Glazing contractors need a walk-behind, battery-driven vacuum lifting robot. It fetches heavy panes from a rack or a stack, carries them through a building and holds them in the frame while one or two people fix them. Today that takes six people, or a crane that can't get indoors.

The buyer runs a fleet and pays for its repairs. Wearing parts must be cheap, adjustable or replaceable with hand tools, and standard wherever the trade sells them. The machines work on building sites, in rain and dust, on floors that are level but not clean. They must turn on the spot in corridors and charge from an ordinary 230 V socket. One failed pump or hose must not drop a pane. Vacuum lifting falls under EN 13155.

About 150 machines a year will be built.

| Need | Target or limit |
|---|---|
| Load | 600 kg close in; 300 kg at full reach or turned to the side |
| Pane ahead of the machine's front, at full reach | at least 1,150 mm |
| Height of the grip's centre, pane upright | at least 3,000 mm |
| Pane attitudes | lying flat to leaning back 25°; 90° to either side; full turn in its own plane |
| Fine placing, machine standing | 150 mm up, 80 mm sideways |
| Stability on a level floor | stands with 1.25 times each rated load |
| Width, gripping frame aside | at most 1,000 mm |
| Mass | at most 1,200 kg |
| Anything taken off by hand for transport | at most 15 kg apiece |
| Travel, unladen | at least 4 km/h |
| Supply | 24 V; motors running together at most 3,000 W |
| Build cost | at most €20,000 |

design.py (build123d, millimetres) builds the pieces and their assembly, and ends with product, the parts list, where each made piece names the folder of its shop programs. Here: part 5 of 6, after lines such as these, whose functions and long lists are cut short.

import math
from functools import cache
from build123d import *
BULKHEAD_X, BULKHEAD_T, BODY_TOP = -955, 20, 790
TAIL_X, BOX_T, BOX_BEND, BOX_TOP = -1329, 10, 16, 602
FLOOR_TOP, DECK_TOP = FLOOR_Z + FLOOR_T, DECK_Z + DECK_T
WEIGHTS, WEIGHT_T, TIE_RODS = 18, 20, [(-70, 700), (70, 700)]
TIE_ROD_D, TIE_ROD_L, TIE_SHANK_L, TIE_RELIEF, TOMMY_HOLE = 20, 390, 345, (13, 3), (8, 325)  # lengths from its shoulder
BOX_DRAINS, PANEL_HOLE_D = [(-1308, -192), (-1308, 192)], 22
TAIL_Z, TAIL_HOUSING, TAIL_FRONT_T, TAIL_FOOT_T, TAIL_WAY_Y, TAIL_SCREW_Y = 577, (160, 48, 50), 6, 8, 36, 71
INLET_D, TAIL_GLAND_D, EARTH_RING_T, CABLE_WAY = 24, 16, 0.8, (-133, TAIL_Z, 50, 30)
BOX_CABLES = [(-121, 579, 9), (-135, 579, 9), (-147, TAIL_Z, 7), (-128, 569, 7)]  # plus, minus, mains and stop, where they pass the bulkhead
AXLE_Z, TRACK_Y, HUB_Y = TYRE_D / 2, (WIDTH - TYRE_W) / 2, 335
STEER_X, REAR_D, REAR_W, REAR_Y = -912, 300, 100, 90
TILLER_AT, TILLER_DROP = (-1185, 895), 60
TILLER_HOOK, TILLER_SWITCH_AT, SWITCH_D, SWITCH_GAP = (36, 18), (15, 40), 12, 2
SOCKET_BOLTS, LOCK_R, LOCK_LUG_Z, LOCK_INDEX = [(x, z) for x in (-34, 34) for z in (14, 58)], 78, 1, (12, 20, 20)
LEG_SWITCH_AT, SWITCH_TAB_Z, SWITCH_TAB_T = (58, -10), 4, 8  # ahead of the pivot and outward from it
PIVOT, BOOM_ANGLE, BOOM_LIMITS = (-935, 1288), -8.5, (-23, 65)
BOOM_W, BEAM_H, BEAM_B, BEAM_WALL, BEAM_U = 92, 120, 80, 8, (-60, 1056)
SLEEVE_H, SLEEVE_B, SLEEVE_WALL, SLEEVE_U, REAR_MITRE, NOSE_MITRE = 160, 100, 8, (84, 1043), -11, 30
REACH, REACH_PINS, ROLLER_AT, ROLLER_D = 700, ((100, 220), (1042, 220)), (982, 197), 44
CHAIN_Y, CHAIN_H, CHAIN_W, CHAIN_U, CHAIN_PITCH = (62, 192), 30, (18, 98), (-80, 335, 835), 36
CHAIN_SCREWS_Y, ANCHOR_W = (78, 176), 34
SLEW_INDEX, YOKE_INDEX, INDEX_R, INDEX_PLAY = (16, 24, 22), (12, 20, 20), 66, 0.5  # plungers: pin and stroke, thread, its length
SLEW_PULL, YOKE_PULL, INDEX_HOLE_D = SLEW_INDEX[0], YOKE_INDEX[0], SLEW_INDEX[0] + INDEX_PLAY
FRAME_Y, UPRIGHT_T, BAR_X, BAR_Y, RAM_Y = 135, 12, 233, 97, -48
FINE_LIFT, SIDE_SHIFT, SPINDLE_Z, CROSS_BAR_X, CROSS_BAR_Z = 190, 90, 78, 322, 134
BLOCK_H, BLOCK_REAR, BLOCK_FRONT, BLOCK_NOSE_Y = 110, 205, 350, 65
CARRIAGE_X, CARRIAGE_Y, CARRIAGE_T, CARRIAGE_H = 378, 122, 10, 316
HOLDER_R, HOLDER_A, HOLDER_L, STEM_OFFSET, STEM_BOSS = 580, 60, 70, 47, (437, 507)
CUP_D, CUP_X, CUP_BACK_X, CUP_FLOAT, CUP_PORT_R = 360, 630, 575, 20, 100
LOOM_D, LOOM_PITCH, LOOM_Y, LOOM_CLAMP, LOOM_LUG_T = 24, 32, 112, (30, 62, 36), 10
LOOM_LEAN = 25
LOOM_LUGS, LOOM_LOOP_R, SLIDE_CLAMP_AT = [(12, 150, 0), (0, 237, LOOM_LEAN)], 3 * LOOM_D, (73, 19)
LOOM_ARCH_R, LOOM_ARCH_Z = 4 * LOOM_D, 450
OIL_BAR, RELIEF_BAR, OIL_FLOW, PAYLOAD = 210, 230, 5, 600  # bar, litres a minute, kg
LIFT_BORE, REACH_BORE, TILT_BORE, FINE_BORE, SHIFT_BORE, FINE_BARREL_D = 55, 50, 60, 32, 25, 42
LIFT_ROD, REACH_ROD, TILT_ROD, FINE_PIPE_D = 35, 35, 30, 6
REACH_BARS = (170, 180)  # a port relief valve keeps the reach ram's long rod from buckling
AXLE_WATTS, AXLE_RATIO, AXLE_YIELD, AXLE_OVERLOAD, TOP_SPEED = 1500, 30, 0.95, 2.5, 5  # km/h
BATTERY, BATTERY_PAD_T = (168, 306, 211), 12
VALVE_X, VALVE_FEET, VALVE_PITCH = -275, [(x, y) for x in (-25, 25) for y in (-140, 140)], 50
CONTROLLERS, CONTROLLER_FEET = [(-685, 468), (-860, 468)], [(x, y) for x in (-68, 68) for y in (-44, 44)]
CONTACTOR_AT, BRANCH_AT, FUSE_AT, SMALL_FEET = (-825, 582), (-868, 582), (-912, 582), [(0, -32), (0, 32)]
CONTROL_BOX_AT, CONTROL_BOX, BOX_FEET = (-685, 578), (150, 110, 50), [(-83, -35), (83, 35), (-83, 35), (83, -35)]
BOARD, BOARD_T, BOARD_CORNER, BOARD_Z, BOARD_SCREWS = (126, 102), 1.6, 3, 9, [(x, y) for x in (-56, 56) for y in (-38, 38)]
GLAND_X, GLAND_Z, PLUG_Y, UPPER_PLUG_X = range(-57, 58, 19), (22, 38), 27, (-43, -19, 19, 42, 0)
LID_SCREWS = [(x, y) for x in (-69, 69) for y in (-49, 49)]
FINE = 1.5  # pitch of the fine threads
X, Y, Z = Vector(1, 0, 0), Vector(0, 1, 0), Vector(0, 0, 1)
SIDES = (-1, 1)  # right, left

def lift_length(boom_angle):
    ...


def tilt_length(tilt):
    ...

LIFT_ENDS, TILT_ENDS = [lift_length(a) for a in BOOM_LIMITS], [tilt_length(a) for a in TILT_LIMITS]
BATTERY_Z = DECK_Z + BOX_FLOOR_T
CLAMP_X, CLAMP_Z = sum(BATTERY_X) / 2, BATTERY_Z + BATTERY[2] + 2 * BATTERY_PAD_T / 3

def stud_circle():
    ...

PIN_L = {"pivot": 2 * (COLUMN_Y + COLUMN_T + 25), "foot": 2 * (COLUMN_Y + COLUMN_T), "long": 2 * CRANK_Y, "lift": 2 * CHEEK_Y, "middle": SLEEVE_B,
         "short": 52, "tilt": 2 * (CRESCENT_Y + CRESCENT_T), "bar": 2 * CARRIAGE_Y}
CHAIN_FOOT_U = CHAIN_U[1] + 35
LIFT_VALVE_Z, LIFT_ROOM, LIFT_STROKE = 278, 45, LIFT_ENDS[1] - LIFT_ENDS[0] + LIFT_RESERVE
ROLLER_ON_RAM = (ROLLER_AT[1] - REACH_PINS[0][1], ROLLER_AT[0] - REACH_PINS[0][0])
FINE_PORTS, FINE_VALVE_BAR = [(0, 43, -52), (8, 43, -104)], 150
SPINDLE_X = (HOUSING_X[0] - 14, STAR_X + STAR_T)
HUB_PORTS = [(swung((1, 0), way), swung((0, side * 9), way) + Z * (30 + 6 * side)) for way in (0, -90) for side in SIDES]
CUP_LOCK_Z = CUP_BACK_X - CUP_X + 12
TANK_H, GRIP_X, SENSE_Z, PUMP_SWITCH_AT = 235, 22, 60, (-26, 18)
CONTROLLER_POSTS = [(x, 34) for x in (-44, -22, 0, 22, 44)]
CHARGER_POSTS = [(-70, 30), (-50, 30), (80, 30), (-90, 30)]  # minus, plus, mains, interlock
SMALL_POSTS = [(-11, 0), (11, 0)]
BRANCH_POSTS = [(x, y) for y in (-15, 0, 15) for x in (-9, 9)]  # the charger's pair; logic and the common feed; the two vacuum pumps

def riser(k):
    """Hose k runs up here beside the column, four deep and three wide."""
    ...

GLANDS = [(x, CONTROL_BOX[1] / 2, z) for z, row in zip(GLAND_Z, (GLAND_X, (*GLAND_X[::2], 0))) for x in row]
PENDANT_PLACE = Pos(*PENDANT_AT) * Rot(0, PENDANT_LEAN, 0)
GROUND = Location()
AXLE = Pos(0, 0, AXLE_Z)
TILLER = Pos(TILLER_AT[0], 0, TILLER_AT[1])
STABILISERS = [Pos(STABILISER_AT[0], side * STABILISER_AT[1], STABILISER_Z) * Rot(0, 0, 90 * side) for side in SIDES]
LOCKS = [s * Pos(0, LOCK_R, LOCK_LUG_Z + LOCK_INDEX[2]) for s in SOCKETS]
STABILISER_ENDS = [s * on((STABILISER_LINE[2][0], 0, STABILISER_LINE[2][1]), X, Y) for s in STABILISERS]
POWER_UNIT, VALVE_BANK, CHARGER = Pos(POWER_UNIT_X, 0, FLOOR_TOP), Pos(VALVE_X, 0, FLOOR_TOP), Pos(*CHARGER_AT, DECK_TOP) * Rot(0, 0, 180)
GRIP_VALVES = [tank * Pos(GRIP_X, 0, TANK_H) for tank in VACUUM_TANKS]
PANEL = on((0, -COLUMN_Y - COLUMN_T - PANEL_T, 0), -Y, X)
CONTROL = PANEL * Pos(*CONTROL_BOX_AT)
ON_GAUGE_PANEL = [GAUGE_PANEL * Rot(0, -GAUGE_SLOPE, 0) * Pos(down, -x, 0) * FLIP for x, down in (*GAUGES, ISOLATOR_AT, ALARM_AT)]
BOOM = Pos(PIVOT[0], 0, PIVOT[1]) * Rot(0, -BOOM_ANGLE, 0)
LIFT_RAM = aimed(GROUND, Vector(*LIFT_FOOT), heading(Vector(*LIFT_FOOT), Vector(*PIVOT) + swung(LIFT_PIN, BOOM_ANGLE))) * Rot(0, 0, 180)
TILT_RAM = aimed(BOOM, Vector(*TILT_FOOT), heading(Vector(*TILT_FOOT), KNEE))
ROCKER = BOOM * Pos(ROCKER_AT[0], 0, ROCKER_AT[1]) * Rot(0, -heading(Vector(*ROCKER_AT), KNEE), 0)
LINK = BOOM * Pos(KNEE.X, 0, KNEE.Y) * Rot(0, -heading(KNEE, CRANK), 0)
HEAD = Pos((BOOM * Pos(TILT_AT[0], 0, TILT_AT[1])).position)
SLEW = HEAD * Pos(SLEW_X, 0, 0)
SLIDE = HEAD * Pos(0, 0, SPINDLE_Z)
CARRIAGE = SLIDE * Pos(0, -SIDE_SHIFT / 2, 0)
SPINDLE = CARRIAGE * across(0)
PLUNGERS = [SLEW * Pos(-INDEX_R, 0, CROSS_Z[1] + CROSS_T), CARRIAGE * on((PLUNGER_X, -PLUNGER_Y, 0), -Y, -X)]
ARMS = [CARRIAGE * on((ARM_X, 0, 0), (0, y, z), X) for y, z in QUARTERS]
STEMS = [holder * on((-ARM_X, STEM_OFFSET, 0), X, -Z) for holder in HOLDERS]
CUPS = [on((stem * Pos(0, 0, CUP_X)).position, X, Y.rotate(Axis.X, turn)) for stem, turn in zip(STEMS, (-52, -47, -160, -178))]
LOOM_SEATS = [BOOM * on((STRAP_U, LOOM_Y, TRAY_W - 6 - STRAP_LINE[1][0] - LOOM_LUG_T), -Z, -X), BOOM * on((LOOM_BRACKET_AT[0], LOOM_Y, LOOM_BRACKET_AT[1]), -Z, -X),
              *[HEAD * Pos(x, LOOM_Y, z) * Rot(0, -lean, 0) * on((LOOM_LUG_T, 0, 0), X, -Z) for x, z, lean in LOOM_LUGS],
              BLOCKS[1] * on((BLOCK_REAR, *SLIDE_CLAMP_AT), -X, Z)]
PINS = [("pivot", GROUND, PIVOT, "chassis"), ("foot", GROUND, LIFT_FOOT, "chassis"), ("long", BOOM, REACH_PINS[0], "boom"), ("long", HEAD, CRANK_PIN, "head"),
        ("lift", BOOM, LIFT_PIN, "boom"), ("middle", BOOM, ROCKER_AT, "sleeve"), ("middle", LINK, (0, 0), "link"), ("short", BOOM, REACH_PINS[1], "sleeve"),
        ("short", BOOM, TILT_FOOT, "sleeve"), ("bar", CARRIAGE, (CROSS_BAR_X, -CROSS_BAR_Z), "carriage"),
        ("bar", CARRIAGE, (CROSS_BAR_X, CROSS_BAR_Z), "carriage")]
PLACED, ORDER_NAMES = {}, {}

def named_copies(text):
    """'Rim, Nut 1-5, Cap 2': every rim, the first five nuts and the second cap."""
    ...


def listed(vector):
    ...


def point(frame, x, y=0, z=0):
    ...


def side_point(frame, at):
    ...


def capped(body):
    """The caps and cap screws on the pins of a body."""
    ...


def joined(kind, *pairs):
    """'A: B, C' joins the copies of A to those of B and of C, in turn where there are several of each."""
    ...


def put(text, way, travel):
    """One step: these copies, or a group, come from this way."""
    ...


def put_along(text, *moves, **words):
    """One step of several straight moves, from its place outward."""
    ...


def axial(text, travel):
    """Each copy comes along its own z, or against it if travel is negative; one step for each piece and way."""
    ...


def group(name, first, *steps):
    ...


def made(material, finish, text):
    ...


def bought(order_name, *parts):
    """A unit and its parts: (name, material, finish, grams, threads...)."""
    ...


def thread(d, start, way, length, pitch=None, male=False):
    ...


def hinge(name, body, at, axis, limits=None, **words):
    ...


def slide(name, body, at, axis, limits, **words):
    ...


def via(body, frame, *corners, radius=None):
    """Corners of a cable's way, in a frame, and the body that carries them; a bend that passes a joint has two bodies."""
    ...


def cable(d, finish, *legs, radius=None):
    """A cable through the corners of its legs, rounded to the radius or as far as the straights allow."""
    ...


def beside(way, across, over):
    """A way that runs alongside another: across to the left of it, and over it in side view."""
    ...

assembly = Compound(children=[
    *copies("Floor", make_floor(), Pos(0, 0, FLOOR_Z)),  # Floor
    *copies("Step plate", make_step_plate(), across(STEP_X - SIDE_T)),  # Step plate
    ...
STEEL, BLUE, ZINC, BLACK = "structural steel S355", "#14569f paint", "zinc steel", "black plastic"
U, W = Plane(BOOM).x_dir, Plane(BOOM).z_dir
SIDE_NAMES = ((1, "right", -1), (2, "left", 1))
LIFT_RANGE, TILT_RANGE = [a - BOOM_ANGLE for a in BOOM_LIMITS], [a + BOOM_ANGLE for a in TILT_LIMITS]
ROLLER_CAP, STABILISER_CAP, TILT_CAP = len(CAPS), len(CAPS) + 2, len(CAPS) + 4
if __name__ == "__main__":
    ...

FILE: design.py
    pieces = {
        **made(STEEL, BLUE, "Floor, Step plate, Deck, Cross plate, Side plate, Bulkhead, Box floor, Belly plate, Saddle pad, Column cheek, Column core, "
               "Column web, Pivot boss, Head tube, Bumper, Tow eye, Cover tab, Stabiliser socket, Ballast slab, Steering post, Steering arm, Tiller stop, "
               "Tiller foot, Tiller crank, Tiller neck, Neck plate, Tiller boss, Stabiliser root, Stabiliser leg, Stabiliser sector, Stabiliser pin, "
               "Stabiliser end, Beam, Beam end, Boom cheek, Pivot hub, Ear boss, Chain anchor, Sleeve, Nose plate, Nose hub, Reach lug, Tilt lug, "
               "Pad plate, Rocker plate, Rocker hub, Link plate, Link spacer, Crescent, Crescent hub, Crank lever, Lower bridge, Upper bridge, Frame foot, "
               "Frame top, Frame upright, Tie plate, Carriage, Carriage rib, Plunger lug, Spindle housing, Head flange, Post socket, Tiller lug, "
               "Stabiliser lug, Switch tab, Nose keeper, Keel plate, Cheek tie, Loom lug"),
        **made("mild steel S235", BLUE, "Rear box, Box lid, Gauge panel, Nose roof, Chain tray, Chain strap, Chain shelf, Loom bracket"),
        **made("mild steel S235", ZINC, "Holster"),
        **made(STEEL, ZINC, "Counterweight, Tie rod, Battery clamp, Kingpin, Rear axle, Electrics panel, Holster tab, Pin cap, Tilt cap, Spindle, Index disc, "
               "Hub star, Yoke arm, Holder sleeve, Stem boss, Holder nut, Pad ferrule, Pad frame"),
        **made("alloy steel 42CrMo4", ZINC, "Cup stem"),
        **made("alloy steel 42CrMo4", "chrome", "Pivot pin, Foot pin, Lift pin, Long pin, Middle pin, Short pin, Tilt pin, Guide bar, Cross bar"),
        **made("stainless steel 304", "stainless steel", "Roller track, Nose shim, Rear shim, Puck disc, Seal sleeve"),
        **made("aluminium 6061-T6", "aluminium", "Slide block"),
        **made("phosphor bronze", "bronze", "Slew bush, Link washer"),
        **made("acetal (POM)", "white plastic", "Nose pad, Nose side pad, Rear pad, Side puck"),
        **made("PA6", "white plastic", "Stabiliser roller"),
        **made("acetal (POM)", BLACK, "Ram roller"),
        **made("ASA", "#9ccf2e plastic", "Cover"),
        **made("stainless steel 304", "stainless steel", "Cup spring"),
        **made("spring steel", ZINC, "Tiller spring"),
        **made("FR4", "green plastic", "Logic board"),
        **{name: {"bought": order_name} for name, order_name in ORDER_NAMES.items()},
        **{name: {"bought": order_name, "finish": ZINC}
           for name, order_name in ORDER_NAMES.items() if order_name.startswith(("ISO4762", "ISO7380", "ISO4026")) and name != "Cover screw"},
        **bought(f"transaxle gear motor 24 V {AXLE_WATTS} W, {AXLE_RATIO}:1 with differential and 20 N m spring brake, 2000 kg axle load, hubs 5 x 112",
                 ("Axle case", "aluminium A356", "aluminium", 16000), ("Axle motor", "steel C45", "black paint", 10500), ("Axle brake", "steel C45", ZINC, 1500),
                 ("Half shaft", "alloy steel 42CrMo4", "#8d9094 paint", 3500, *[thread(12, (*p, 0), Z, 24, male=True) for p in stud_circle()])),
        **bought("wheel 18 x 8.50-8, turf tread, 10 ply, on a steel rim 5 x 112", ("Front rim", "steel DC01", "#8d9094 paint", 3400),
                 ("Front tyre", "rubber NR", "black rubber", 7200)),
        **bought("solid rubber wheel 300 x 100 with sealed bearings, bore 35, 900 kg", ("Rear rim", "steel DC01", "#8d9094 paint", 3200),
                 ("Rear tyre", "rubber NR", "black rubber", 6400)),
        **bought("washer 21 x 50 x 4", ("Axle washer", "steel C45", ZINC, 50)),
        **bought("shaft seal DIN 3760 AS, 55 x 68 x 8", ("Steering seal", "rubber NBR", "black rubber", 16)),
        **bought("Nilos sealing ring 32010 XAV", ("Spindle seal", "steel DC01", ZINC, 11)),
        **bought("bronze thrust washer 30 x 46, chosen from 1 to 4 thick", ("Thrust washer", "phosphor bronze", "bronze", 21)),
        **bought("bronze thrust washer 40 x 62, chosen from 1 to 4 thick", ("Tilt washer", "phosphor bronze", "bronze", 39)),
        **bought("shim washers 25 x 42, a pack chosen from 0 to 6 thick", ("Slew shim", "steel C45", "steel", 21)),
        **bought("taper roller bearing 32008 X", ("Steering cup", "bearing steel 100Cr6", "steel", 95),
                 ("Steering cone", "bearing steel 100Cr6", "steel", 180)),
        **bought("taper roller bearing 32010 X", ("Spindle cup", "bearing steel 100Cr6", "steel", 130), ("Spindle cone", "bearing steel 100Cr6", "steel", 240)),
        **bought("self-locking slotted nut KM8, M40 x 1.5", ("Kingpin nut", "steel C45", "steel", 85, thread(40, (0, 0, 0), Z, 9, 1.5))),
        **bought("self-locking slotted nut KM10, M50 x 1.5", ("Spindle nut", "steel C45", "steel", 150, thread(50, (0, 0, 0), Z, 11, 1.5))),
        **bought("shoulder screw ISO 7379, 16 x 40, M12",
                 ("Roller screw", "alloy steel 42CrMo4", "blackened steel", 115, thread(12, (0, 0, 0), -Z, 18, male=True))),
        **bought("shoulder screw ISO 7379, 25 x 40, M20", ("Slew pin", "alloy steel 42CrMo4", ZINC, 360, thread(20, (0, 0, 0), -Z, 27, male=True))),
        **bought("tiller head 24 V with butterfly throttle and belly button, IP65", ("Tiller head", "PA6-GF30", "#55585c plastic", 1300),
                 ("Tiller grip", "PA6-GF30", BLACK, 260),
                 ("Throttle", "PA6", "#3fae49 plastic", 45), ("Belly button", "PA6", "#d0202a plastic", 35)),
        **bought(f"hydraulic cylinder {LIFT_BORE}/{LIFT_ROD} x {LIFT_STROKE:.0f}, 250 bar, with bushed eyes and a counterbalance valve with manual release",
                 ("Lift barrel", STEEL, BLUE, 10200, thread(14, (64, 0, LIFT_VALVE_Z + 18), -X, 14, 1.5)), ("Lift rod", "steel C45", "chrome", 7500)),
        **bought(f"hydraulic cylinder {REACH_BORE}/{REACH_ROD} x {REACH}, 250 bar, with twin holding valves, {REACH_BARS[1]} bar port relief, "
                 "stroke transducer 4-20 mA, bushed eyes and roller trunnions",
                 ("Reach barrel", STEEL, BLUE, 10300, *[thread(10, (ROLLER_ON_RAM[0], side * 43, ROLLER_ON_RAM[1]), -side * Y, 22) for side in SIDES]),
                 ("Reach rod", "steel C45", "chrome", 6300), ("Reach sensor", "stainless steel 304", "stainless steel", 30)),
        **bought(f"hydraulic cylinder {TILT_BORE}/{TILT_ROD} x {TILT_ENDS[1] - TILT_ENDS[0]:.0f}, 250 bar, with twin holding valves and bushed eyes",
                 ("Tilt barrel", STEEL, BLUE, 9400), ("Tilt rod", "steel C45", "chrome", 4200)),
        **bought(f"hydraulic cylinder {FINE_BORE}/20 x {FINE_LIFT}, 250 bar, with twin counterbalance valves {FINE_VALVE_BAR} bar, pilot ratio 4.5:1, 0.3 to 5 l/min",
                 ("Fine barrel", STEEL, BLUE, 2150, thread(12, (0, 0, 0), -Z, 24)), ("Fine rod", "steel C45", "chrome", 720, thread(10, (0, 0, 0), Z, 24))),
        **bought(f"hydraulic block cylinder {SHIFT_BORE}/16 x {SIDE_SHIFT}, 250 bar, with pilot check valves and piston switch",
                 ("Shift barrel", STEEL, "blackened steel", 880), ("Mid switch", "PA6", BLACK, 5),
                 ("Shift rod", "steel C45", "chrome", 220, thread(8, (0, 0, 0), Z, 18))),
        **bought(f"hydraulic power unit 24 V 2.2 kW, {OIL_FLOW} l/min, relief valve {RELIEF_BAR} bar, 5 l tank",
                 ("Pump manifold", "aluminium 6061-T6", "aluminium", 5200), ("Oil tank", "HDPE", "#e6e2d2 plastic", 4800),
                 ("Pump motor", "steel C45", "black paint", 7800)),
        **bought("valve bank, five 4/3 solenoid valves NG6, 24 V 1.2 A, with manual overrides", ("Valve bank", "cast iron", "blackened steel", 13500)),
        **bought("pressure transmitter 0-250 bar, 24 V, 4-20 mA, M14 x 1.5",
                 ("Load sensor", "stainless steel 304", "stainless steel", 70, thread(14, (0, 0, 0), -Z, 10, 1.5, True))),
        **bought("vacuum reservoir 2 l with check valve and filter",
                 ("Vacuum tank", "aluminium 6061-T6", "aluminium", 1300, *[thread(14, (*p, TANK_H), -Z, 14, 1.5) for p in ((GRIP_X, 0), PUMP_SWITCH_AT)])),
        **bought("3/2 vacuum impulse valve, bistable, two coils 24 V 0.4 A, position contact, M14 x 1.5, with two tappings on its outlet",
                 ("Grip valve", "brass CW617N", "brass", 380, thread(14, (0, 0, 0), -Z, 10, 1.5, True), thread(14, (-14, 0, SENSE_Z), X, 14, 1.5))),
        **bought("vacuum switch, opens at -0.60 bar, 24 V, M14 x 1.5", ("Vacuum switch", "brass CW617N", "brass", 70, thread(14, (0, 0, 0), -Z, 10, 1.5, True))),
        **bought("vacuum switch, closes at -0.70 bar and opens at -0.78 bar, 24 V 10 A, M14 x 1.5",
                 ("Pump switch", "brass CW617N", "brass", 70, thread(14, (0, 0, 0), -Z, 10, 1.5, True))),
        **bought("diaphragm vacuum pump 24 V 60 W, 32 l/min, to -0.85 bar, with suppressor diode", ("Vacuum pump", "aluminium A380", "aluminium", 1900)),
        **bought("vacuum gauge 40, panel mounting", ("Vacuum gauge", "stainless steel 304", "stainless steel", 80, thread(40, (0, 0, 0), -Z, 24, 1.5, True))),
        **bought("panel nut M40 x 1.5", ("Gauge nut", "PA6", BLACK, 5, thread(40, (0, 0, 0), Z, 6, 1.5))),
        **bought("two-passage rotary union for vacuum, with torque stay", ("Union stator", "aluminium 6061-T6", "aluminium", 330),
                 ("Union rotor", "stainless steel 304", "stainless steel", 520, thread(24, (0, 0, SPINDLE_X[1]), Z, 14, 1.5, True))),
        **bought("two-circuit distributor head M24 x 1.5, four push-in ports 12",
                 ("Hub manifold", "brass CW617N", "chrome", 480, thread(24, (0, 0, 0), Z, 16, 1.5))),
        **bought("suction cup 360, 150 kg, white pad on an aluminium plate, hub M16 x 1.5 tapped for a set screw",
                 ("Cup plate", "aluminium 6061-T6", "aluminium", 2500, thread(16, (0, 0, CUP_BACK_X - CUP_X + 3), Z, 23, FINE),
                  thread(8, (-8, 0, CUP_LOCK_Z), -X, 18)), ("Cup pad", "rubber NBR", "#ecebe6 plastic", 1400)),
        **bought("index plunger M24 x 2, hardened pin 16, with rest position",
                 ("Slew plunger", "steel C45", ZINC, 110, thread(24, (0, 0, 0), -Z, SLEW_INDEX[2], 2, True)),
                 ("Slew index pin", "alloy steel 42CrMo4", "blackened steel", 150)),
        **bought("index plunger M20 x 1.5, hardened pin 12, with rest position and cranked grip",
                 ("Yoke plunger", "steel C45", ZINC, 70, thread(20, (0, 0, 0), -Z, YOKE_INDEX[2], FINE, True)),
                 ("Yoke index pin", "alloy steel 42CrMo4", "blackened steel", 140)),
        **bought("index plunger M20 x 1.5, hardened pin 12, with knob",
                 ("Stabiliser plunger", "steel C45", ZINC, 70, thread(20, (0, 0, 0), -Z, LOCK_INDEX[2], FINE, True)),
                 ("Stabiliser index pin", "alloy steel 42CrMo4", "blackened steel", 75)),
        **bought("grooved pin ISO 8740, 12 x 36", ("Stabiliser stop", "steel C45", ZINC, 32)),
        **bought("grooved pin ISO 8740, 16 x 36", ("Slew stop", "steel C45", ZINC, 56)),
        **bought("grooved pin ISO 8740, 6 x 10", ("Stem key", "steel C45", ZINC, 2)),
        **bought("thrust washer 12.5 x 24 x 2.5, bronze", ("Friction washer", "phosphor bronze", "bronze", 7)),
        **bought("star knob 44, M8 x 20", ("Star knob", "PA6-GF30", BLACK, 37, thread(8, (0, 0, 0), -Z, 20, male=True))),
        **bought("ribbed tube insert 50 x 50 x 4", ("Arm plug", "LDPE", BLACK, 18)),
        **bought("grease nipple DIN 3405 A, M6", ("Grease nipple", "steel C45", ZINC, 2, thread(6, (0, 0, 0), -Z, 6, male=True))),
        **bought("energy chain 30 x 130, 44 links, with steel end brackets", ("Chain fixed run", "PA6-GF30", BLACK, 1100),
                 ("Chain moving run", "PA6-GF30", BLACK, 700, *[thread(6, (CHAIN_FOOT_U, y, CHAIN_W[0] - CHAIN_H / 2), Z, 6) for y in CHAIN_SCREWS_Y])),
        **bought("self-adhesive rubber washer 20 x 6.2 x 4", ("Cover pad", "rubber EPDM", "black rubber", 2)),
        **bought("rubber washer 18 x 6.2 x 2", ("Cover washer", "rubber EPDM", "black rubber", 1)),
        **bought("self-adhesive foam strip 250 x 50 x 12", ("Battery pad", "foam", "black rubber", 25)),
        **bought("split sealing grommet 50 x 30 for a wall of 20, four ways 7 to 9", ("Bulkhead grommet", "rubber EPDM", "black rubber", 26)),
        **bought("oval grommet 52 x 24 for a wall of 8", ("Web grommet", "rubber EPDM", "black rubber", 5)),
        **bought("split hose clamp, twelve ways 5 to 10, with foot", ("Hose clamp", "PP", BLACK, 45)),
        **bought("split twin hose clamp 2 x 24 with cover plate, for one M6 screw", ("Loom clamp", "PP", BLACK, 45)),
        **bought("cable clip 5, for an M5 screw", ("Lead clip", "PA6", BLACK, 2)),
        **bought("twin cord clamp 7", ("Cord clamp", "PP", BLACK, 8)),
        **bought("surface housing 160 x 48 x 50 with gasket, IP65, tapped M24 x 1.5 and M22 x 1.5",
                 ("Tail housing", "PC V0", "#55585c plastic", 160, *[thread(d, (side * TAIL_WAY_Y, 0, TAIL_HOUSING[2]), -Z, TAIL_FRONT_T, FINE)
                                                                     for side, d in zip(SIDES, (INLET_D, PANEL_HOLE_D))])),
        **bought("cable gland M16 x 1.5, IP68, for a cable of 7", ("Tail gland", "PA6", BLACK, 7, thread(TAIL_GLAND_D, (0, 0, 0), -Z, 8, FINE, True))),
        **bought("mains inlet 250 V 10 A with earth pin, fuse T 6.3 A, flap and shrouded terminals, IP54, M24 x 1.5",
                 ("Mains inlet", "PA6", BLACK, 40, thread(INLET_D, (0, 0, 0), -Z, 14, FINE, True))),
        **bought("serrated lock washer DIN 6798 A, M6", ("Earth washer", "steel C45", ZINC, 0.4)),
        **bought("ring lug M6 for 1.5 mm2, tinned", ("Earth lug", "brass CW617N", ZINC, 1)),
        **bought("sealed lead-acid battery 12 V 95 Ah, with carrying strap", ("Battery", "PP", "#3a3d40 plastic", 29000)),
        **bought("battery charger 110-230 V to 24 V 15 A, with drive interlock contact, IP65", ("Charger", "aluminium A380", "aluminium", 2100)),
        **bought("DC motor controller 24 V 200 A, with enable and creep inputs and set ramps", ("Motor controller", "aluminium A380", "#3a3d40 plastic", 900)),
        **bought("contactor 24 V 200 A", ("Contactor", "PA6-GF30", BLACK, 430)),
        **bought("fuse 160 A in its holder", ("Main fuse", "PA6-GF30", BLACK, 120)),
        **bought("fuse box with four mini blade fuses: 20 A, 15 A and two of 7.5 A", ("Branch fuses", "PA6-GF30", BLACK, 70)),
        **bought("battery isolator switch 24 V 200 A", ("Isolator", "PA6-GF30", BLACK, 160, thread(22, (0, 0, -3), Z, 12, 1.5, True))),
        **bought("panel nut M22 x 1.5", ("Isolator nut", "PA6", BLACK, 3, thread(22, (0, 0, 0), Z, 5, 1.5))),
        **bought("push-on isolator knob", ("Isolator key", "PA6", "#d0202a plastic", 8)),
        **bought("die-cast box 150 x 110 x 50, IP65, with a split cable entry frame, twelve ways", ("Control box", "aluminium A380", "#b9bcbf paint", 500,
                 *[thread(4, (*p, CONTROL_BOX[2]), -Z, 14) for p in LID_SCREWS], *[thread(3, (*p, BOARD_Z), -Z, 7) for p in BOARD_SCREWS])),
        **bought("lid for die-cast box 150 x 110, with gasket", ("Control lid", "aluminium A380", "#b9bcbf paint", 130)),
        **bought("9 V lithium block in a self-adhesive clip holder with lead", ("Alarm cell", "ABS", BLACK, 45)),
        **bought("inclinometer 24 V, 4-20 mA, IP67", ("Tilt sensor", "PA6-GF30", BLACK, 70)),
        **bought("inclinometer +-90 deg, 24 V, 4-20 mA, IP67", ("Boom sensor", "PA6-GF30", BLACK, 70)),
        **bought("inductive switch M12 x 1, 24 V, NPN, normally open", ("Slew switch", "brass CW617N", "chrome", 25, thread(SWITCH_D, (0, 0, 0), Z, 40, 1, True))),
        **bought("inductive switch M12 x 1, 24 V, NPN, normally open, IP68", ("Leg switch", "brass CW617N", "chrome", 25, thread(SWITCH_D, (0, 0, 0), Z, 40, 1, True))),
        **bought("two-axis inclinometer +-15 deg, 24 V, 2 x 4-20 mA, IP67", ("Slope sensor", "PA6-GF30", BLACK, 70)),
        **bought("round grommet 12 for a wall of 10", ("Side grommet", "rubber EPDM", "black rubber", 1)),
        **bought("inductive switch M12 x 1, 24 V, NPN, normally closed", ("Tiller switch", "brass CW617N", "chrome", 25, thread(SWITCH_D, (0, 0, 0), Z, 40, 1, True))),
        **bought("thin nut M12 x 1 for sensors", ("Switch nut", "brass CW617N", "chrome", 4, thread(SWITCH_D, (0, 0, 0), Z, 4, 1))),
        **bought("panel sounder with flashing lamp, 6 to 30 V, 50 mA and 100 dB at 24 V, IP65, M22 x 1.5", ("Alarm", "PC", BLACK, 25, thread(PANEL_HOLE_D, (0, 0, 0), -Z, 26, FINE, True))),
        **bought("emergency stop button 40, two break contacts 24 V 6 A, IP65, M22 x 1.5",
                 ("Tail stop", "PA6", "#d0202a plastic", 45, thread(PANEL_HOLE_D, (0, 0, 0), -Z, 14, FINE, True))),
        **bought("wired pendant 24 V, 16 keys, lamps, two wired release keys and emergency stop button with two break contacts, IP65", ("Pendant", "aluminium 6063-T6", "#93b455 paint", 650),
                 ("Pendant cap", "PA6", BLACK, 60), ("Pendant gland", "PA6", BLACK, 5), ("Stop button", "PA6", "#d0202a plastic", 30)),
    }

    pieces["Bulkhead"]["threads"] = [thread(16, (*p, 0), Z, BULKHEAD_T) for p in TIE_RODS]
    pieces["Tie rod"]["threads"] = [thread(16, (0, 0, -TIE_RELIEF[1]), -Z, BULKHEAD_T - TIE_RELIEF[1], male=True),
                                    thread(16, (0, 0, TIE_SHANK_L), Z, TIE_ROD_L - TIE_SHANK_L, male=True)]
    pieces["Rear box"]["threads"] = [thread(6, (0, TAIL_Z, 0), Z, BOX_T), *[thread(TAIL_GLAND_D, (side * TAIL_WAY_Y, TAIL_Z, 0), Z, BOX_T, FINE) for side in SIDES]]
    pieces["Switch tab"]["threads"] = [thread(SWITCH_D, (LEG_SWITCH_AT[0], 0, 0), Z, SWITCH_TAB_T, 1)]

    bodies = {
        "chassis": ["Floor-1"],
        **{f"{side} wheel": named_copies(f"Half shaft {n}, Front rim {n}, Front tyre {n}, Wheel nut {5 * n - 4}-{5 * n}") for n, side, _ in SIDE_NAMES},
        "steering": named_copies("Kingpin, Steering cone, Kingpin nut, Rear axle, Axle washer, Axle nut, Steering post, Post bolt, Post nut, "
                                 "Steering arm, Tiller stop, Friction washer, Tiller bolt, Tiller nut, Seal sleeve, Post socket, Tiller spring, "
                                 "Tiller switch, Switch nut 1"),
        **{f"{side} rear wheel": named_copies(f"Rear rim {n}, Rear tyre {n}") for n, side, _ in SIDE_NAMES},
        "tiller": named_copies("Tiller foot, Tiller crank, Tiller neck, Neck plate, Tiller boss, Tiller lug, Tiller head, Tiller grip, Throttle, Belly button, "
                               "Tiller screw"),
        **{f"{side} stabiliser": named_copies(f"Stabiliser root {n}, Stabiliser leg {n}, Stabiliser sector {n}, Stabiliser pin {n}, Stabiliser end {n}, Roller screw {n}, "
                                              f"Tilt cap {n + 2}, Cap screw {STABILISER_CAP + n}") for n, side, _ in SIDE_NAMES},
        **{f"{side} roller": [f"Stabiliser roller-{n}"] for n, side, _ in SIDE_NAMES},
        **{f"{side} stabiliser plunger": [f"Stabiliser index pin-{n}"] for n, side, _ in SIDE_NAMES},
        "lift barrel": named_copies("Lift barrel, Load sensor"),
        "lift rod": ["Lift rod-1"],
        "boom": named_copies("Beam, Beam end, Boom cheek, Cheek tie, Pivot hub, Ear boss, Chain anchor, Pivot bush, Nose shim, Nose pad, Pad ferrule, "
                             "Nose pad screw, Nose side pad, Chain fixed run, Anchor screw, Reach barrel, Reach sensor, Nose keeper, Boom sensor, Boom sensor screw, "
                             f"Long pin 1, Lift pin, Pin cap {ROLLER_CAP + 1}-{ROLLER_CAP + 2}, Cap screw {ROLLER_CAP + 1}-{ROLLER_CAP + 2}") + capped("boom"),
        **{f"{side} ram roller": [f"Ram roller-{n}"] for n, side, _ in SIDE_NAMES},
        "sleeve": named_copies("Sleeve, Nose plate, Nose roof, Nose hub, Reach lug, Tilt lug, Chain tray, Chain strap, Chain shelf, Tilt bush, "
                               "Roller track, Track screw, Rear pad, Pad frame, Rear shim, Rear pad screw, Thrust washer 3-4, "
                               "Side puck, Puck disc, Pad plate, Pad plate screw, Pad adjuster, Grease nipple, Chain moving run, Shelf screw, Reach rod, Middle pin 1, "
                               "Short pin, Loom bracket, Loom bracket screw, Loom lug 1, Loom clamp 1-2, Loom screw 1-2") + capped("sleeve"),
        "tilt barrel": ["Tilt barrel-1"],
        "tilt rod": ["Tilt rod-1"],
        "rocker": named_copies("Rocker plate, Rocker hub, Rocker bush, Knee bush"),
        "link": named_copies("Link plate, Link spacer, Link bush, Middle pin 2") + capped("link"),
        "head": named_copies("Crescent, Crescent hub, Crank lever, Lower bridge, Upper bridge, Slew bush, Tilt sensor, Sensor screw, Slew plunger, "
                             "Slew switch, Switch nut 2, Tilt washer, Link washer, Long pin 2, Tilt pin, Tilt cap 1-2, "
                             "Loom lug 2-3, Loom clamp 3-4, Loom screw 3-4, Lead clip, Lead clip screw, "
                             f"Cap screw {TILT_CAP + 1}-{TILT_CAP + 2}") + capped("head"),
        "slew plunger": ["Slew index pin-1"],
        "guide frame": named_copies("Frame foot, Frame top, Frame upright, Slew stop, Slew pin, Slew shim, Guide bar, Bar screw, Fine rod, Fine rod screw"),
        "slide": named_copies("Slide block, Guide bush, Cross bush, Tie plate, Tie screw, Fine barrel, Fine barrel screw, Shift barrel, Shift barrel screw, "
                              "Mid switch, Loom clamp 5, Loom screw 5"),
        "carriage": named_copies("Carriage, Carriage rib, Plunger lug, Spindle housing, Cross bar, Spindle cup, Shift rod, Shift rod screw, "
                                 "Union stator, Union screw, Yoke plunger, Carriage screw") + capped("carriage"),
        "yoke plunger": ["Yoke index pin-1"],
        "yoke": named_copies("Spindle, Spindle cone, Spindle seal, Spindle nut, Index disc, Hub star, Union rotor, Hub manifold, Yoke arm, Arm bolt, Arm plug, "
                             "Holder sleeve, Holder nut, Stem boss, Stem key, Star knob, Holder screw, Cup spring"),
        **{f"cup {n}": named_copies(f"Cup stem {n}, Stem washer {n}, Stem nut {n}, Cup plate {n}, Cup pad {n}, Cup lock screw {n}") for n in range(1, 5)},
    }

    # Welds are MAG, made before the coat and before any bush goes in: fillets, but for the tube mitres, the nose plates and the stabiliser pins.
    # Every screw that has no locking nut is set with medium thread locker; the knobs, holder screws, lid screws, tie rods and tie nuts stay free.
    # The box screws hold the rear box while it is welded, and stay in. The taper bearings are packed with grease for life.
    # To change the batteries, the weights come off, the tie rods are unscrewed, and the lid and the clamp are lifted.
    joins = [
        *joined("weld", "Floor: Step plate, Cross plate, Side plate, Column cheek", "Deck: Step plate, Side plate, Column cheek, Bulkhead",
                "Cross plate: Side plate, Column cheek",
                "Bulkhead: Side plate, Column cheek, Box floor, Rear box", "Rear box: Box floor", "Side plate: Saddle pad, Bumper",
                "Head tube: Head flange", "Stabiliser socket: Stabiliser lug, Switch tab", "Steering post: Post socket",
                "Column cheek: Column core, Column web, Pivot boss", "Column core: Deck",
                "Bumper: Tow eye, Cover tab", "Gauge panel: Column cheek 1", "Holster: Holster tab",
                "Kingpin: Rear axle", "Steering arm: Steering post, Tiller stop 1, Tiller stop 2, Tiller stop 3", "Tiller foot: Tiller boss, Tiller crank, Tiller lug",
                "Tiller neck: Tiller crank, Neck plate",
                "Stabiliser root: Stabiliser leg, Stabiliser sector", "Stabiliser sector: Stabiliser pin", "Stabiliser leg: Stabiliser end",
                "Beam: Beam end, Boom cheek, Nose keeper", "Boom cheek: Pivot hub, Ear boss, Cheek tie", "Chain anchor: Boom cheek 2",
                "Sleeve: Nose plate, Reach lug, Tilt lug, Chain tray, Chain shelf", "Nose plate: Nose roof, Nose hub", "Chain tray: Chain strap",
                "Chain strap: Loom lug 1", "Crescent 2: Loom lug 2-3",
                "Rocker hub: Rocker plate", "Link spacer: Link plate",
                "Crescent: Lower bridge, Upper bridge, Crescent hub", "Crescent hub: Crank lever", "Frame upright: Frame foot, Frame top",
                "Carriage: Spindle housing, Carriage rib, Plunger lug", "Spindle housing: Carriage rib", "Spindle: Index disc, Hub star",
                "Holder sleeve: Stem boss, Holder nut"),
        *joined("press", "Head tube: Steering cup, Steering seal", "Spindle housing: Spindle cup", "Stabiliser socket: Stabiliser stop", "Pivot hub: Pivot bush",
                "Nose hub: Tilt bush", "Rocker hub: Rocker bush",
                "Rocker plate: Knee bush", "Link spacer: Link bush", "Lower bridge: Slew bush 1", "Upper bridge: Slew bush 2",
                "Frame foot: Slew stop", "Slide block: Guide bush, Cross bush",
                "Yoke arm: Arm plug", "Stem boss: Stem key", "Isolator: Isolator key", "Bulkhead: Bulkhead grommet", "Column web: Web grommet",
                "Side plate: Side grommet"),
        *joined("glue", "Cover tab: Cover pad 1-2", "Side plate: Cover pad 3-4", "Battery clamp: Battery pad", "Control lid: Alarm cell"),
        *joined("press", "Pump manifold: Pump motor, Oil tank"),
        *joined("rests", "Pendant cap 1: Holster", "Battery: Box floor"),
    ]

    LIFT_OUT, TILT_OUT = lift_length(BOOM_ANGLE), tilt_length(-BOOM_ANGLE)
    joints = [
        *[hinge(f"{side} wheel", "chassis", point(AXLE, 0, s * TRACK_Y), Y) for _, side, s in SIDE_NAMES],
        hinge("steering", "chassis", [STEER_X, 0, DECK_TOP], Z, (-90, 90), holds_by="hand"),
        *[hinge(f"{side} rear wheel", "steering", [STEER_X, s * REAR_Y, REAR_D / 2], Y) for _, side, s in SIDE_NAMES],
        hinge("tiller", "steering", point(TILLER, 0), -Y, (0, TILLER_DROP)),
        *[slide(f"{side} stabiliser plunger", "chassis", point(LOCKS[n - 1], 0), Z, (0, LOCK_INDEX[0]),
                holds_by=[f"Stabiliser plunger-{n}", f"Stabiliser index pin-{n}"]) for n, side, _ in SIDE_NAMES],
        *[hinge(f"{side} stabiliser", "chassis", point(STABILISERS[n - 1], 0), Z * s, (0, 90),
                holds_by=[f"Stabiliser index pin-{n}", f"Stabiliser sector-{n}"], after={f"{side} stabiliser plunger": LOCK_INDEX[0]}) for n, side, s in SIDE_NAMES],
        *[hinge(f"{side} roller", f"{side} stabiliser", point(STABILISER_ENDS[n - 1], 0, 0, 30), Y) for n, side, _ in SIDE_NAMES],
        hinge("lift", "chassis", point(BOOM, 0), -Y, LIFT_RANGE, moves="boom"),
        hinge("lift barrel", "chassis", point(LIFT_RAM, 0), -Y),
        slide("lift rod", "lift barrel", point(LIFT_RAM, 0, 0, 600), Plane(LIFT_RAM).z_dir, [end - LIFT_OUT for end in LIFT_ENDS]),
        slide("telescope", "boom", side_point(BOOM, (SLEEVE_U[1], BOOM_W)), U, (0, REACH), moves="sleeve"),
        *[hinge(f"{side} ram roller", "boom", point(BOOM, ROLLER_AT[0], s * 35, ROLLER_AT[1]), Y) for _, side, s in SIDE_NAMES],
        # With the boom low and in, the lower cups reach the front wheels before the tilt's end; the board stops it short until the boom is raised or run out.
        hinge("tilt", "sleeve", point(HEAD, 0), -Y, TILT_RANGE, moves="head"),
        hinge("tilt barrel", "sleeve", point(TILT_RAM, 0), -Y),
        slide("tilt rod", "tilt barrel", point(TILT_RAM, 0, 0, 600), Plane(TILT_RAM).z_dir, [end - TILT_OUT for end in TILT_ENDS]),
        hinge("rocker", "sleeve", point(ROCKER, 0), -Y),
        hinge("link", "rocker", point(LINK, 0), -Y),
        slide("slew plunger", "head", point(PLUNGERS[0], 0), Z, (0, SLEW_PULL), holds_by=["Slew plunger-1", "Slew index pin-1"]),
        # The head is slewed by hand with both slides about midway; a lamp on the pendant shows the mid switch. At 90 degrees the whole fine lift is free.
        hinge("slew", "head", point(SLEW, 0), Z, (-90, 90), moves="guide frame", holds_by=["Slew index pin-1", "Frame top-1"],
              after={"slew plunger": SLEW_PULL, "fine lift": FINE_LIFT / 2, "side shift": SIDE_SHIFT / 2}),
        slide("fine lift", "guide frame", point(SLIDE, BAR_X), Z, (0, FINE_LIFT), moves="slide"),
        slide("side shift", "slide", point(SLIDE, CROSS_BAR_X), Y, (0, SIDE_SHIFT), moves="carriage"),
        slide("yoke plunger", "carriage", point(PLUNGERS[1], 0), -Y, (0, YOKE_PULL), holds_by=["Yoke plunger-1", "Yoke index pin-1"]),
        hinge("rotation", "carriage", point(CARRIAGE, CARRIAGE_X), X, moves="yoke", holds_by=["Yoke index pin-1", "Index disc-1"],
              after={"yoke plunger": YOKE_PULL}),
        *[slide(f"cup {k + 1}", "yoke", point(stem, 0, 0, STEM_BOSS[1]), X, (-CUP_FLOAT, 0)) for k, stem in enumerate(STEMS)],
    ]

    stops = [{"joint": joint, "at": at, "between": named_copies(pair)} for joint, at, pair in [
        ("steering", -90, "Steering arm 2, Column cheek 2"), ("steering", 90, "Steering arm 1, Column cheek 1"),
        ("tiller", 0, "Tiller foot, Tiller stop 1"), ("tiller", TILLER_DROP, "Tiller foot, Tiller stop 2"),
        *[(f"{side} stabiliser", at, f"Stabiliser sector {n}, Stabiliser stop {n}") for n, side, _ in SIDE_NAMES for at in (0, 90)],
        *[(f"{side} stabiliser plunger", at, f"Stabiliser index pin {n}, Stabiliser plunger {n}") for n, side, _ in SIDE_NAMES for at in (0, LOCK_INDEX[0])],
        *[("telescope", at, "Reach rod, Reach barrel") for at in (0, REACH)],
        *[("slew", at, "Slew stop, Lower bridge") for at in (-90, 90)],
        *[("fine lift", at, "Fine barrel, Fine rod") for at in (0, FINE_LIFT)],
        *[("side shift", at, "Shift rod, Shift barrel") for at in (0, SIDE_SHIFT)],
        *[("slew plunger", at, "Slew index pin, Slew plunger") for at in (0, SLEW_PULL)],
        *[("yoke plunger", at, "Yoke index pin, Yoke plunger") for at in (0, YOKE_PULL)],
        *[(f"cup {n}", at, f"{piece} {n}, Stem boss {n}") for n in range(1, 5) for at, piece in ((0, "Stem washer"), (-CUP_FLOAT, "Cup stem"))]]]

    def pinned(copy, number, way=Y):
        """A pin, its two caps and their screws; number is its row in PINS."""
        caps = f"{2 * number - 1}-{2 * number}"
        return put(copy, way, PIN_L[PINS[number - 1][0]] + 60) + axial(f"Pin cap {caps}, Cap screw {caps}", 30)

    chassis_steps = [
        *group("chassis", "Floor", put("Step plate", -X, 40), put("Deck", Z, 40), put("Cross plate", Z, 40),
               put("Column core", Z, 40), put("Column cheek", Z, 200), put("Column web", X, 300),
               axial("Pivot boss", 40), put("Side plate 1", -Y, 40), put("Side plate 2", Y, 40), put("Saddle pad", Z, 200), put("Bulkhead", -X, 40),
               put("Box floor", -X, 40),
               put("Rear box", -X, 400), put("Bumper", X, 60), put("Tow eye", X, 40), put("Cover tab", -X, 30), put("Gauge panel", -Y, 60)),
        {"put": ["@chassis"]}, *axial("Box screw", 30), *axial("Tail gland, Earth washer, Earth lug, Earth screw", 40),
        *axial("Tail housing, Tail screw, Mains inlet, Tail stop", 60), *axial("Bulkhead grommet, Web grommet, Side grommet", -30),
        *put("Ballast slab", Z, 320), *put("Belly plate", -Z, 60), *axial("Ballast screw, Ballast bolt", 110),
        *put("Keel plate", -Z, 60), *axial("Keel bolt", 100),
        *put_along("Battery 1", X * 40, Z * 320), *put("Battery 2", Z, 320), *group("clamp", "Battery clamp", put("Battery pad", -Z, 20)), *put("@clamp", Z, 100),
        *axial("Clamp screw", 80), *put("Box lid", Z, 30), *axial("Box lid screw", 30), *axial("Tie rod", 60),
        *[step for n in range(1, WEIGHTS + 1) for step in put(f"Counterweight {n}", -X, TIE_ROD_L + 30)], *axial("Tie washer, Tie nut", 60),
    ]
    wheel_steps = [
        *group("head tube", "Head tube", put("Head flange", -Z, 30), put("Steering cup 1, Steering cone 1", -Z, 50), put("Steering cup 2, Steering cone 2", Z, 50),
               axial("Steering seal", -30)),
        *group("castor", "Kingpin", put("Rear axle", Y, 220), put("@head tube", Z, 280), put("Seal sleeve", Z, 130), put("Kingpin nut", Z, 120),
               put("Rear rim 1, Rear tyre 1", -Y, 140), put("Rear rim 2, Rear tyre 2", Y, 140), axial("Axle washer, Axle nut", 40)),
        *put("@castor", -Z, 390), *axial("Head screw", 40),
        *group("post", "Steering post", put("Post socket", -Z, 30), put("Steering arm 1", -Y, 30), put("Tiller stop", Y, 70), put("Steering arm 2", Y, 30)),
        *put_along("@post", Z * 100, -X * 15, Z * 250, -X * 200), *axial("Post bolt, Post nut", 70),
        *group("tiller", "Tiller foot", put("Tiller boss", Y, 50), put("Tiller crank", Z, 30), put("Tiller neck", Z, 30), put("Neck plate", Z, 60),
               put("Tiller lug", X, 30)),
        *put_along("@tiller", Z * 23, -X * 20, Z * 160), *put("Friction washer", -Z, 70), *axial("Tiller bolt", 90), *axial("Tiller nut", 40),
        *put("Tiller spring", -Z, 80), *axial("Tiller switch, Switch nut 1", 50),
        *put("Tiller head, Tiller grip, Throttle, Belly button", Z, 70), *axial("Tiller screw", 40),
        *put("Axle case, Axle motor, Axle brake, Half shaft", -Z, 220), *axial("Saddle bolt", 50),
        *put("Front rim 1, Front tyre 1", -Y, 160), *put("Front rim 2, Front tyre 2", Y, 160), *axial("Wheel nut", 120),
        *[step for n, side, s in SIDE_NAMES for step in (
            *group(f"{side} socket", f"Stabiliser socket {n}", put(f"Stabiliser lug {n}", Y * s, 30), put(f"Switch tab {n}", X, 30),
                   put(f"Stabiliser stop {n}", -Z, 40), axial(f"Leg switch {n}, Switch nut {n + 2}", 60)),
            *put(f"@{side} socket", Y * s, 40), *axial(f"Socket bolt {4 * n - 3}-{4 * n}", 110),
            *group(f"{side} stabiliser", f"Stabiliser sector {n}", put(f"Stabiliser pin {n}", Z, 40), put(f"Stabiliser root {n}", -Z, 30),
                   put(f"Stabiliser leg {n}", Y * s, 40),
                   put(f"Stabiliser end {n}", Y * s, 30), axial(f"Stabiliser roller {n}, Roller screw {n}", 70)),
            *put(f"@{side} stabiliser", -Z, 100), *axial(f"Tilt cap {n + 2}, Cap screw {STABILISER_CAP + n}", 50),
            *put(f"Stabiliser plunger {n}, Stabiliser index pin {n}", Z, 50))],
    ]
    bay_steps = [
        *put("Pump manifold, Oil tank, Pump motor", Z, 220), *axial("Slope sensor, Slope sensor screw", 160), *put("Valve bank", Z, 220), *axial("Floor screw", 200),
        *put("Lift barrel, Lift rod", Plane(LIFT_RAM).z_dir, 620), *pinned("Foot pin", 2), *axial("Load sensor", 30),
        *put("Vacuum tank", Z, 200), *put("Vacuum pump", Z, 200), *put("Charger", Z, 120), *axial("Deck screw", 270), *axial("Pump switch, Grip valve", 40),
        *axial("Vacuum switch", 20),
        *put_along("Isolator", Plane(ON_GAUGE_PANEL[2]).z_dir * -24, -Z * 100, -Y * 200), *axial("Isolator nut 1, Isolator key, Alarm", 30),
        *put_along("Isolator nut 2", Plane(ON_GAUGE_PANEL[3]).z_dir * -26, -Z * 80, -Y * 200),
        *axial("Vacuum gauge", 50), *[step for n in (1, 2)
                                      for step in put_along(f"Gauge nut {n}", Plane(ON_GAUGE_PANEL[0]).z_dir * -34, X * 30 * (n == 1) - Z * 110, -Y * 200)],
        *group("control lid", "Control lid", put("Alarm cell", Y, 30)),
        *group("electrics", "Electrics panel", axial("Motor controller, Contactor, Main fuse, Branch fuses, Control box, Device screw, Logic board, "
                                                     "Board screw", 70), put("@control lid", -Y, 70), axial("Lid screw", 70)),
        *put("@electrics", -Y, 200), *axial("Panel screw", 100),
        *group("holster", "Holster", put("Holster tab", Y, 30)), *put("@holster", -Y, 40), *axial("Holster screw", 30),
        *put("Hose clamp", Y, 40), *axial("Hose clamp screw, Cord clamp, Cord clamp screw", 30),
    ]
    # The rear pads go in with the sleeve run out a little.
    beam_back = {copy: listed(-U * 60) for copy in named_copies("Beam, Beam end, Boom cheek, Cheek tie, Pivot hub, Ear boss, Chain anchor, Nose keeper, Boom sensor, "
                                                                "Boom sensor screw, Pivot bush, Nose shim, Nose pad, Pad ferrule, Nose pad screw, Nose side pad")}
    boom_steps = [
        *group("rocker", "Rocker hub", put("Rocker plate 1", -Y, 30), put("Rocker plate 2", Y, 30), axial("Rocker bush, Knee bush", -40)),
        *group("link", "Link spacer", put("Link plate 1", -Y, 30), put("Link plate 2", Y, 30), axial("Link bush", -40)),
        *group("sleeve", "Sleeve", put("Nose plate", U, 40), put("Nose hub", Y, 130), put("Nose roof", W, 80), put("Reach lug", W, 30),
               put("Tilt lug", -W, 30), put("Chain tray", Y, 30),
               put("Chain strap", Y, 170), put("Loom lug 1", -W, 30), put("Chain shelf", Y, 30), axial("Tilt bush", -50), put("Roller track", W, 30), axial("Track screw", 30),
               put("@rocker", -W, 220), put("Thrust washer 3-4", -W, 80), pinned("Middle pin 1", 6, -Y), put("Tilt barrel, Tilt rod", -W, 120), pinned("Short pin 2", 9, -Y),
               put("@link", -W, 160), pinned("Middle pin 2", 7, -Y)),
        *group("boom", "Beam", put("Beam end", -U, 30), put("Boom cheek 1", -Y, 30), put("Boom cheek 2", Y, 30), put("Pivot hub, Cheek tie", Y, 130),
               axial("Ear boss", 30), put("Chain anchor", Y, 30), put("Nose keeper", W, 30), axial("Boom sensor, Boom sensor screw", 60),
               axial("Pivot bush", -40), axial("Nose shim, Nose pad, Pad ferrule, Nose pad screw, Nose side pad", 30), put("@sleeve", U, 1050),
               *[group(f"pad {n}", f"Rear shim {n}", put(f"Pad frame {n}", W * -s, 20), put(f"Rear pad {n}", W * -s, 20)) +
                 put_along(f"@pad {n}", -U * run, W * s * 160, aside=beam_back) for n, s, run in ((1, -1, 100), (2, 1, 130))],
               axial("Rear pad screw", 70), axial("Side puck, Puck disc", 30),
               put("Pad plate 1", -Y, 30), put("Pad plate 2", Y, 30),
               axial("Pad plate screw, Pad adjuster, Grease nipple", 30), put("Reach barrel, Reach rod, Reach sensor", W, 100), pinned("Long pin 1", 3, -Y), pinned("Short pin 1", 8, -Y),
               axial(f"Ram roller, Pin cap {ROLLER_CAP + 1}-{ROLLER_CAP + 2}, Cap screw {ROLLER_CAP + 1}-{ROLLER_CAP + 2}", 30),
               put("Chain fixed run", -U, 950), put("Chain moving run", U, 500), axial("Anchor screw, Shelf screw", 40),
               put("Loom bracket", Y, 30), axial("Loom bracket screw, Loom clamp 1-2, Loom screw 1-2", 50)),
        *put("@boom", Z, 250), *put("Thrust washer 1-2", Z, 80), *pinned("Pivot pin", 1, -Y), *pinned("Lift pin", 5, -Y),
    ]
    head_steps = [
        *group("crescents", "Crescent 1", put("Lower bridge, Upper bridge", Y, 40), put("Crescent 2", Y, 40), put("Crescent hub", -X, 120),
               put("Crank lever", -X, 200), put("Loom lug 2-3", -Y, 30), axial("Slew bush", -40),
               axial("Loom clamp 3-4, Loom screw 3-4, Lead clip, Lead clip screw", 50)),
        *put("@crescents", X, 240), *put("Tilt washer", Z, 90), *put("Tilt pin", -Y, 340), *axial(f"Tilt cap 1-2, Cap screw {TILT_CAP + 1}-{TILT_CAP + 2}", 30),
        *put("Link washer", X, 80), *pinned("Long pin 2", 4, -Y),
        *put("Tilt sensor", Z, 30), *axial("Sensor screw", 30),
        *group("hub", "Spindle", put("Hub star", X, 40), put("Index disc", -X, 110)),
        *group("carriage", "Carriage", put("Spindle housing", X, 60), put("Carriage rib", X, 40), put("Plunger lug", X, 30), axial("Carriage screw", 30),
               put("Spindle cup 1, Spindle cone 1", -X, 100),
               put("Spindle cup 2, Spindle cone 2", X, 40), put("Spindle seal 2", X, 40), put("@hub", X, 100), put("Spindle seal 1", -X, 80), put("Spindle nut", -X, 80),
               put("Union stator, Union rotor", -X, 200), axial("Union screw", 80),
               axial("Hub manifold", 30), put("Yoke plunger, Yoke index pin", -Y, 60)),
        *group("lower block", "Slide block 1", axial("Guide bush 1-2, Cross bush 1-2", -50)),
        *group("slide", "Slide block 2", axial("Guide bush 3-4, Cross bush 3-4", -50), put("Shift barrel, Shift rod, Mid switch", -Z, 40),
               axial("Shift barrel screw", 50), put("Fine barrel, Fine rod", -Z, 40),
               axial("Fine barrel screw", 140), put("@lower block", -Z, 160), put("Tie plate", -X, 30), axial("Tie screw, Loom clamp 5, Loom screw 5", 50),
               put("@carriage", X, 120),
               pinned("Cross bar 1", 10, -Y), pinned("Cross bar 2", 11, -Y), axial("Shift rod screw", 40)),
        *group("guide frame", "Frame foot", put("Frame upright", Z, 30), put("Frame top", Z, 30), put("@slide", X, 100), put("Guide bar", Z, 680),
               axial("Bar screw, Fine rod screw", 50)),
        *put("@guide frame", X, 150), *put("Slew shim", -X, 120), *axial("Slew pin, Slew switch, Switch nut 2", 80),
        *put("Slew stop", -Z, 60), *put("Slew plunger, Slew index pin", Z, 60),
        *axial("Yoke arm", 120), *axial("Arm bolt", 40), *axial("Arm plug", 30),
        *[step for n, arm in enumerate(ARMS, 1) for step in (
            *group(f"holder {n}", f"Holder sleeve {n}", put(f"Stem boss {n}", X, 80), axial(f"Holder nut {2 * n - 1}-{2 * n}", 20),
                   axial(f"Stem key {n}, Cup spring {n}", 30), axial(f"Cup stem {n}", 180), axial(f"Stem washer {n}, Stem nut {n}", 40)),
            *put(f"@holder {n}", Plane(arm).z_dir, 110), *axial(f"Holder screw {n}, Star knob {n}", 30), *put(f"Cup plate {n}, Cup pad {n}", X, 40))],
        *axial("Cup lock screw", 30),
    ]
    cover_steps = [
        *axial("Cover pad", 10), *put_along("Cover", Z * 70, X * 480, Z * 100, -Y * 900), *axial("Cover washer, Cover screw", 30),
        *put_along("Pendant, Pendant cap, Pendant gland, Stop button", Plane(PENDANT_PLACE).z_dir * 15, -Y * 180),
    ]

    RUBBER, RED, PALE = "black rubber", "#b3201c plastic", "#aeb4ba plastic"
    LUG_Z, OVER_CLAMP_Z = BATTERY_Z + BATTERY[2] + 18, CLAMP_Z + 17

    def bay(*corners):
        return via("chassis", GROUND, *corners)

    def post(controller, k, out=4):
        """Terminals 0 to 4 of the traction (0) or pump (1) controller: B-, signal, B+, M1, M2."""
        return point(PANEL, CONTROLLERS[controller][0] + CONTROLLER_POSTS[k][0], CONTROLLERS[controller][1] + CONTROLLER_POSTS[k][1], 54 + out)

    def terminal(at, offset, height):
        return point(PANEL, at[0] + offset[0], at[1] + offset[1], height + 15)

    FUSE, CONTACTOR = [[terminal(at, p, height) for p in SMALL_POSTS] for at, height in ((FUSE_AT, 30), (CONTACTOR_AT, 66))]
    BRANCH, COIL = [terminal(BRANCH_AT, p, 29) for p in BRANCH_POSTS], point(PANEL, CONTACTOR_AT[0], CONTACTOR_AT[1] + 23, 54)
    CHARGE = [point(CHARGER, *p, 72) for p in CHARGER_POSTS]

    def over(place, rise):
        return (*place[:2], place[2] + rise)

    def past_bulkhead(k, *along):
        return [(x, *BOX_CABLES[k][:2]) for x in along]

    def gland(k, rise):
        """From a socket of the board out through the entry frame."""
        x, wall, z = GLANDS[k]
        inside = [(x, PLUG_Y, z)] if k < len(GLAND_X) else [(UPPER_PLUG_X[k - len(GLAND_X)], PLUG_Y + 2, GLAND_Z[0] + 2), (x, wall - 12, z), (x, wall, z)]
        return via("chassis", CONTROL, *inside, (x, wall + 16, z), (x, wall + rise, z))

    def grip(n, *corners):
        return via("chassis", GRIP_VALVES[n], *corners)

    def valve_port(section, side):
        return via("chassis", VALVE_BANK, (side * 15, (section - 2) * VALVE_PITCH, 134), (side * 15, (section - 2) * VALVE_PITCH, 200 + side * 10))

    def from_valves(section, side, k):
        (x, y), z = riser(k), 615 + 12 * (k % 4)
        return valve_port(section, side) + bay((-440, y, z - 80), (-690, y, z), (x, y, z), (x, y, 1030))

    def through_chain(k):
        """Lane k of the energy chain, then back under it and forward along the sleeve."""
        (rear, back, front), (low, high), y = CHAIN_U, CHAIN_W, CHAIN_Y[0] + 13 + 13 * k
        return (via("boom", BOOM, (rear - 30, y + 30, -150), (rear, y + 6, -60), (rear, y, high)) +
                via("sleeve", BOOM, (front + 40, y, high), (front + 40, y, low), (back - 45, y, low), (back - 45, y, -64), (back + 70, y, -64)))

    def clamped(body, k, *along, radius=LOOM_LOOP_R):
        """Points on the middle line of loom clamp k."""
        return via(body, LOOM_SEATS[k], *[(-x, 0, LOOM_CLAMP[2] / 2) for x in along], radius=radius)

    # Between the second and third clamps the looms loop round the tilt hub, beside the crank, and are just long enough for the tilt's upper end.
    # Between the fourth and fifth they stand in an arch behind the guide frame, which takes up the fine lift and the slew.
    ARCH_RISE = (point(HEAD, 0, 0, LOOM_ARCH_Z)[2] - point(LOOM_SEATS[3], 0, 0, LOOM_CLAMP[2] / 2)[2]) / math.cos(math.radians(LOOM_LEAN))
    LOOM_WAY = (via("sleeve", BOOM, (CHAIN_U[1] + 205, LOOM_Y, -50), radius=LOOM_LOOP_R) + clamped("sleeve", 0, -60, 120) + clamped("sleeve", 1, -35, 45) +
                via(("sleeve", "head"), HEAD, (LOOM_LOOP_R + 22, LOOM_Y, -LOOM_LOOP_R - 14), radius=LOOM_LOOP_R) + clamped("head", 2, -35) + clamped("head", 3, -35) +
                clamped(("head", "slide"), 3, ARCH_RISE, radius=LOOM_ARCH_R) +
                via("slide", HEAD, (BLOCK_REAR - LOOM_CLAMP[2] / 2 - 4, LOOM_Y - 8, LOOM_ARCH_Z), radius=LOOM_ARCH_R) + clamped("slide", 4, -26, LOOM_CLAMP[0] / 2))
    IN_LOOM = {2: (-1, -6, -2), 3: (-1, 0, 5), 4: (-1, 6, -2), 5: (1, -6, -2), 6: (1, 0, 5), 7: (1, 6, -2), 8: (1, 0, -7)}  # chain lane: loom, across, over

    def to_slide(lane, *bends):
        """Through the chain and a loom, then down and in between the blocks."""
        side, across, over = IN_LOOM[lane]
        way = beside(LOOM_WAY, side * LOOM_PITCH / 2 + across, over)
        return through_chain(lane) + way[:-1] + via("slide", Pos(way[-1][1]), (0, 0, -8)) + via("slide", SLIDE, *bends)

    def cup_hose(cup, port, *bends):
        way, start = HUB_PORTS[port]
        return cable(12, PALE, via("yoke", SPINDLE * Pos(0, 0, SPINDLE_X[1]), tuple(start + way * 35), tuple(start + way * 76)),
                     via("yoke", CARRIAGE, *[(535, *bend) for bend in bends]),
                     via(f"cup {cup}", CUPS[cup - 1], (CUP_PORT_R, 0, -95), (CUP_PORT_R, 0, -48)), radius=160)
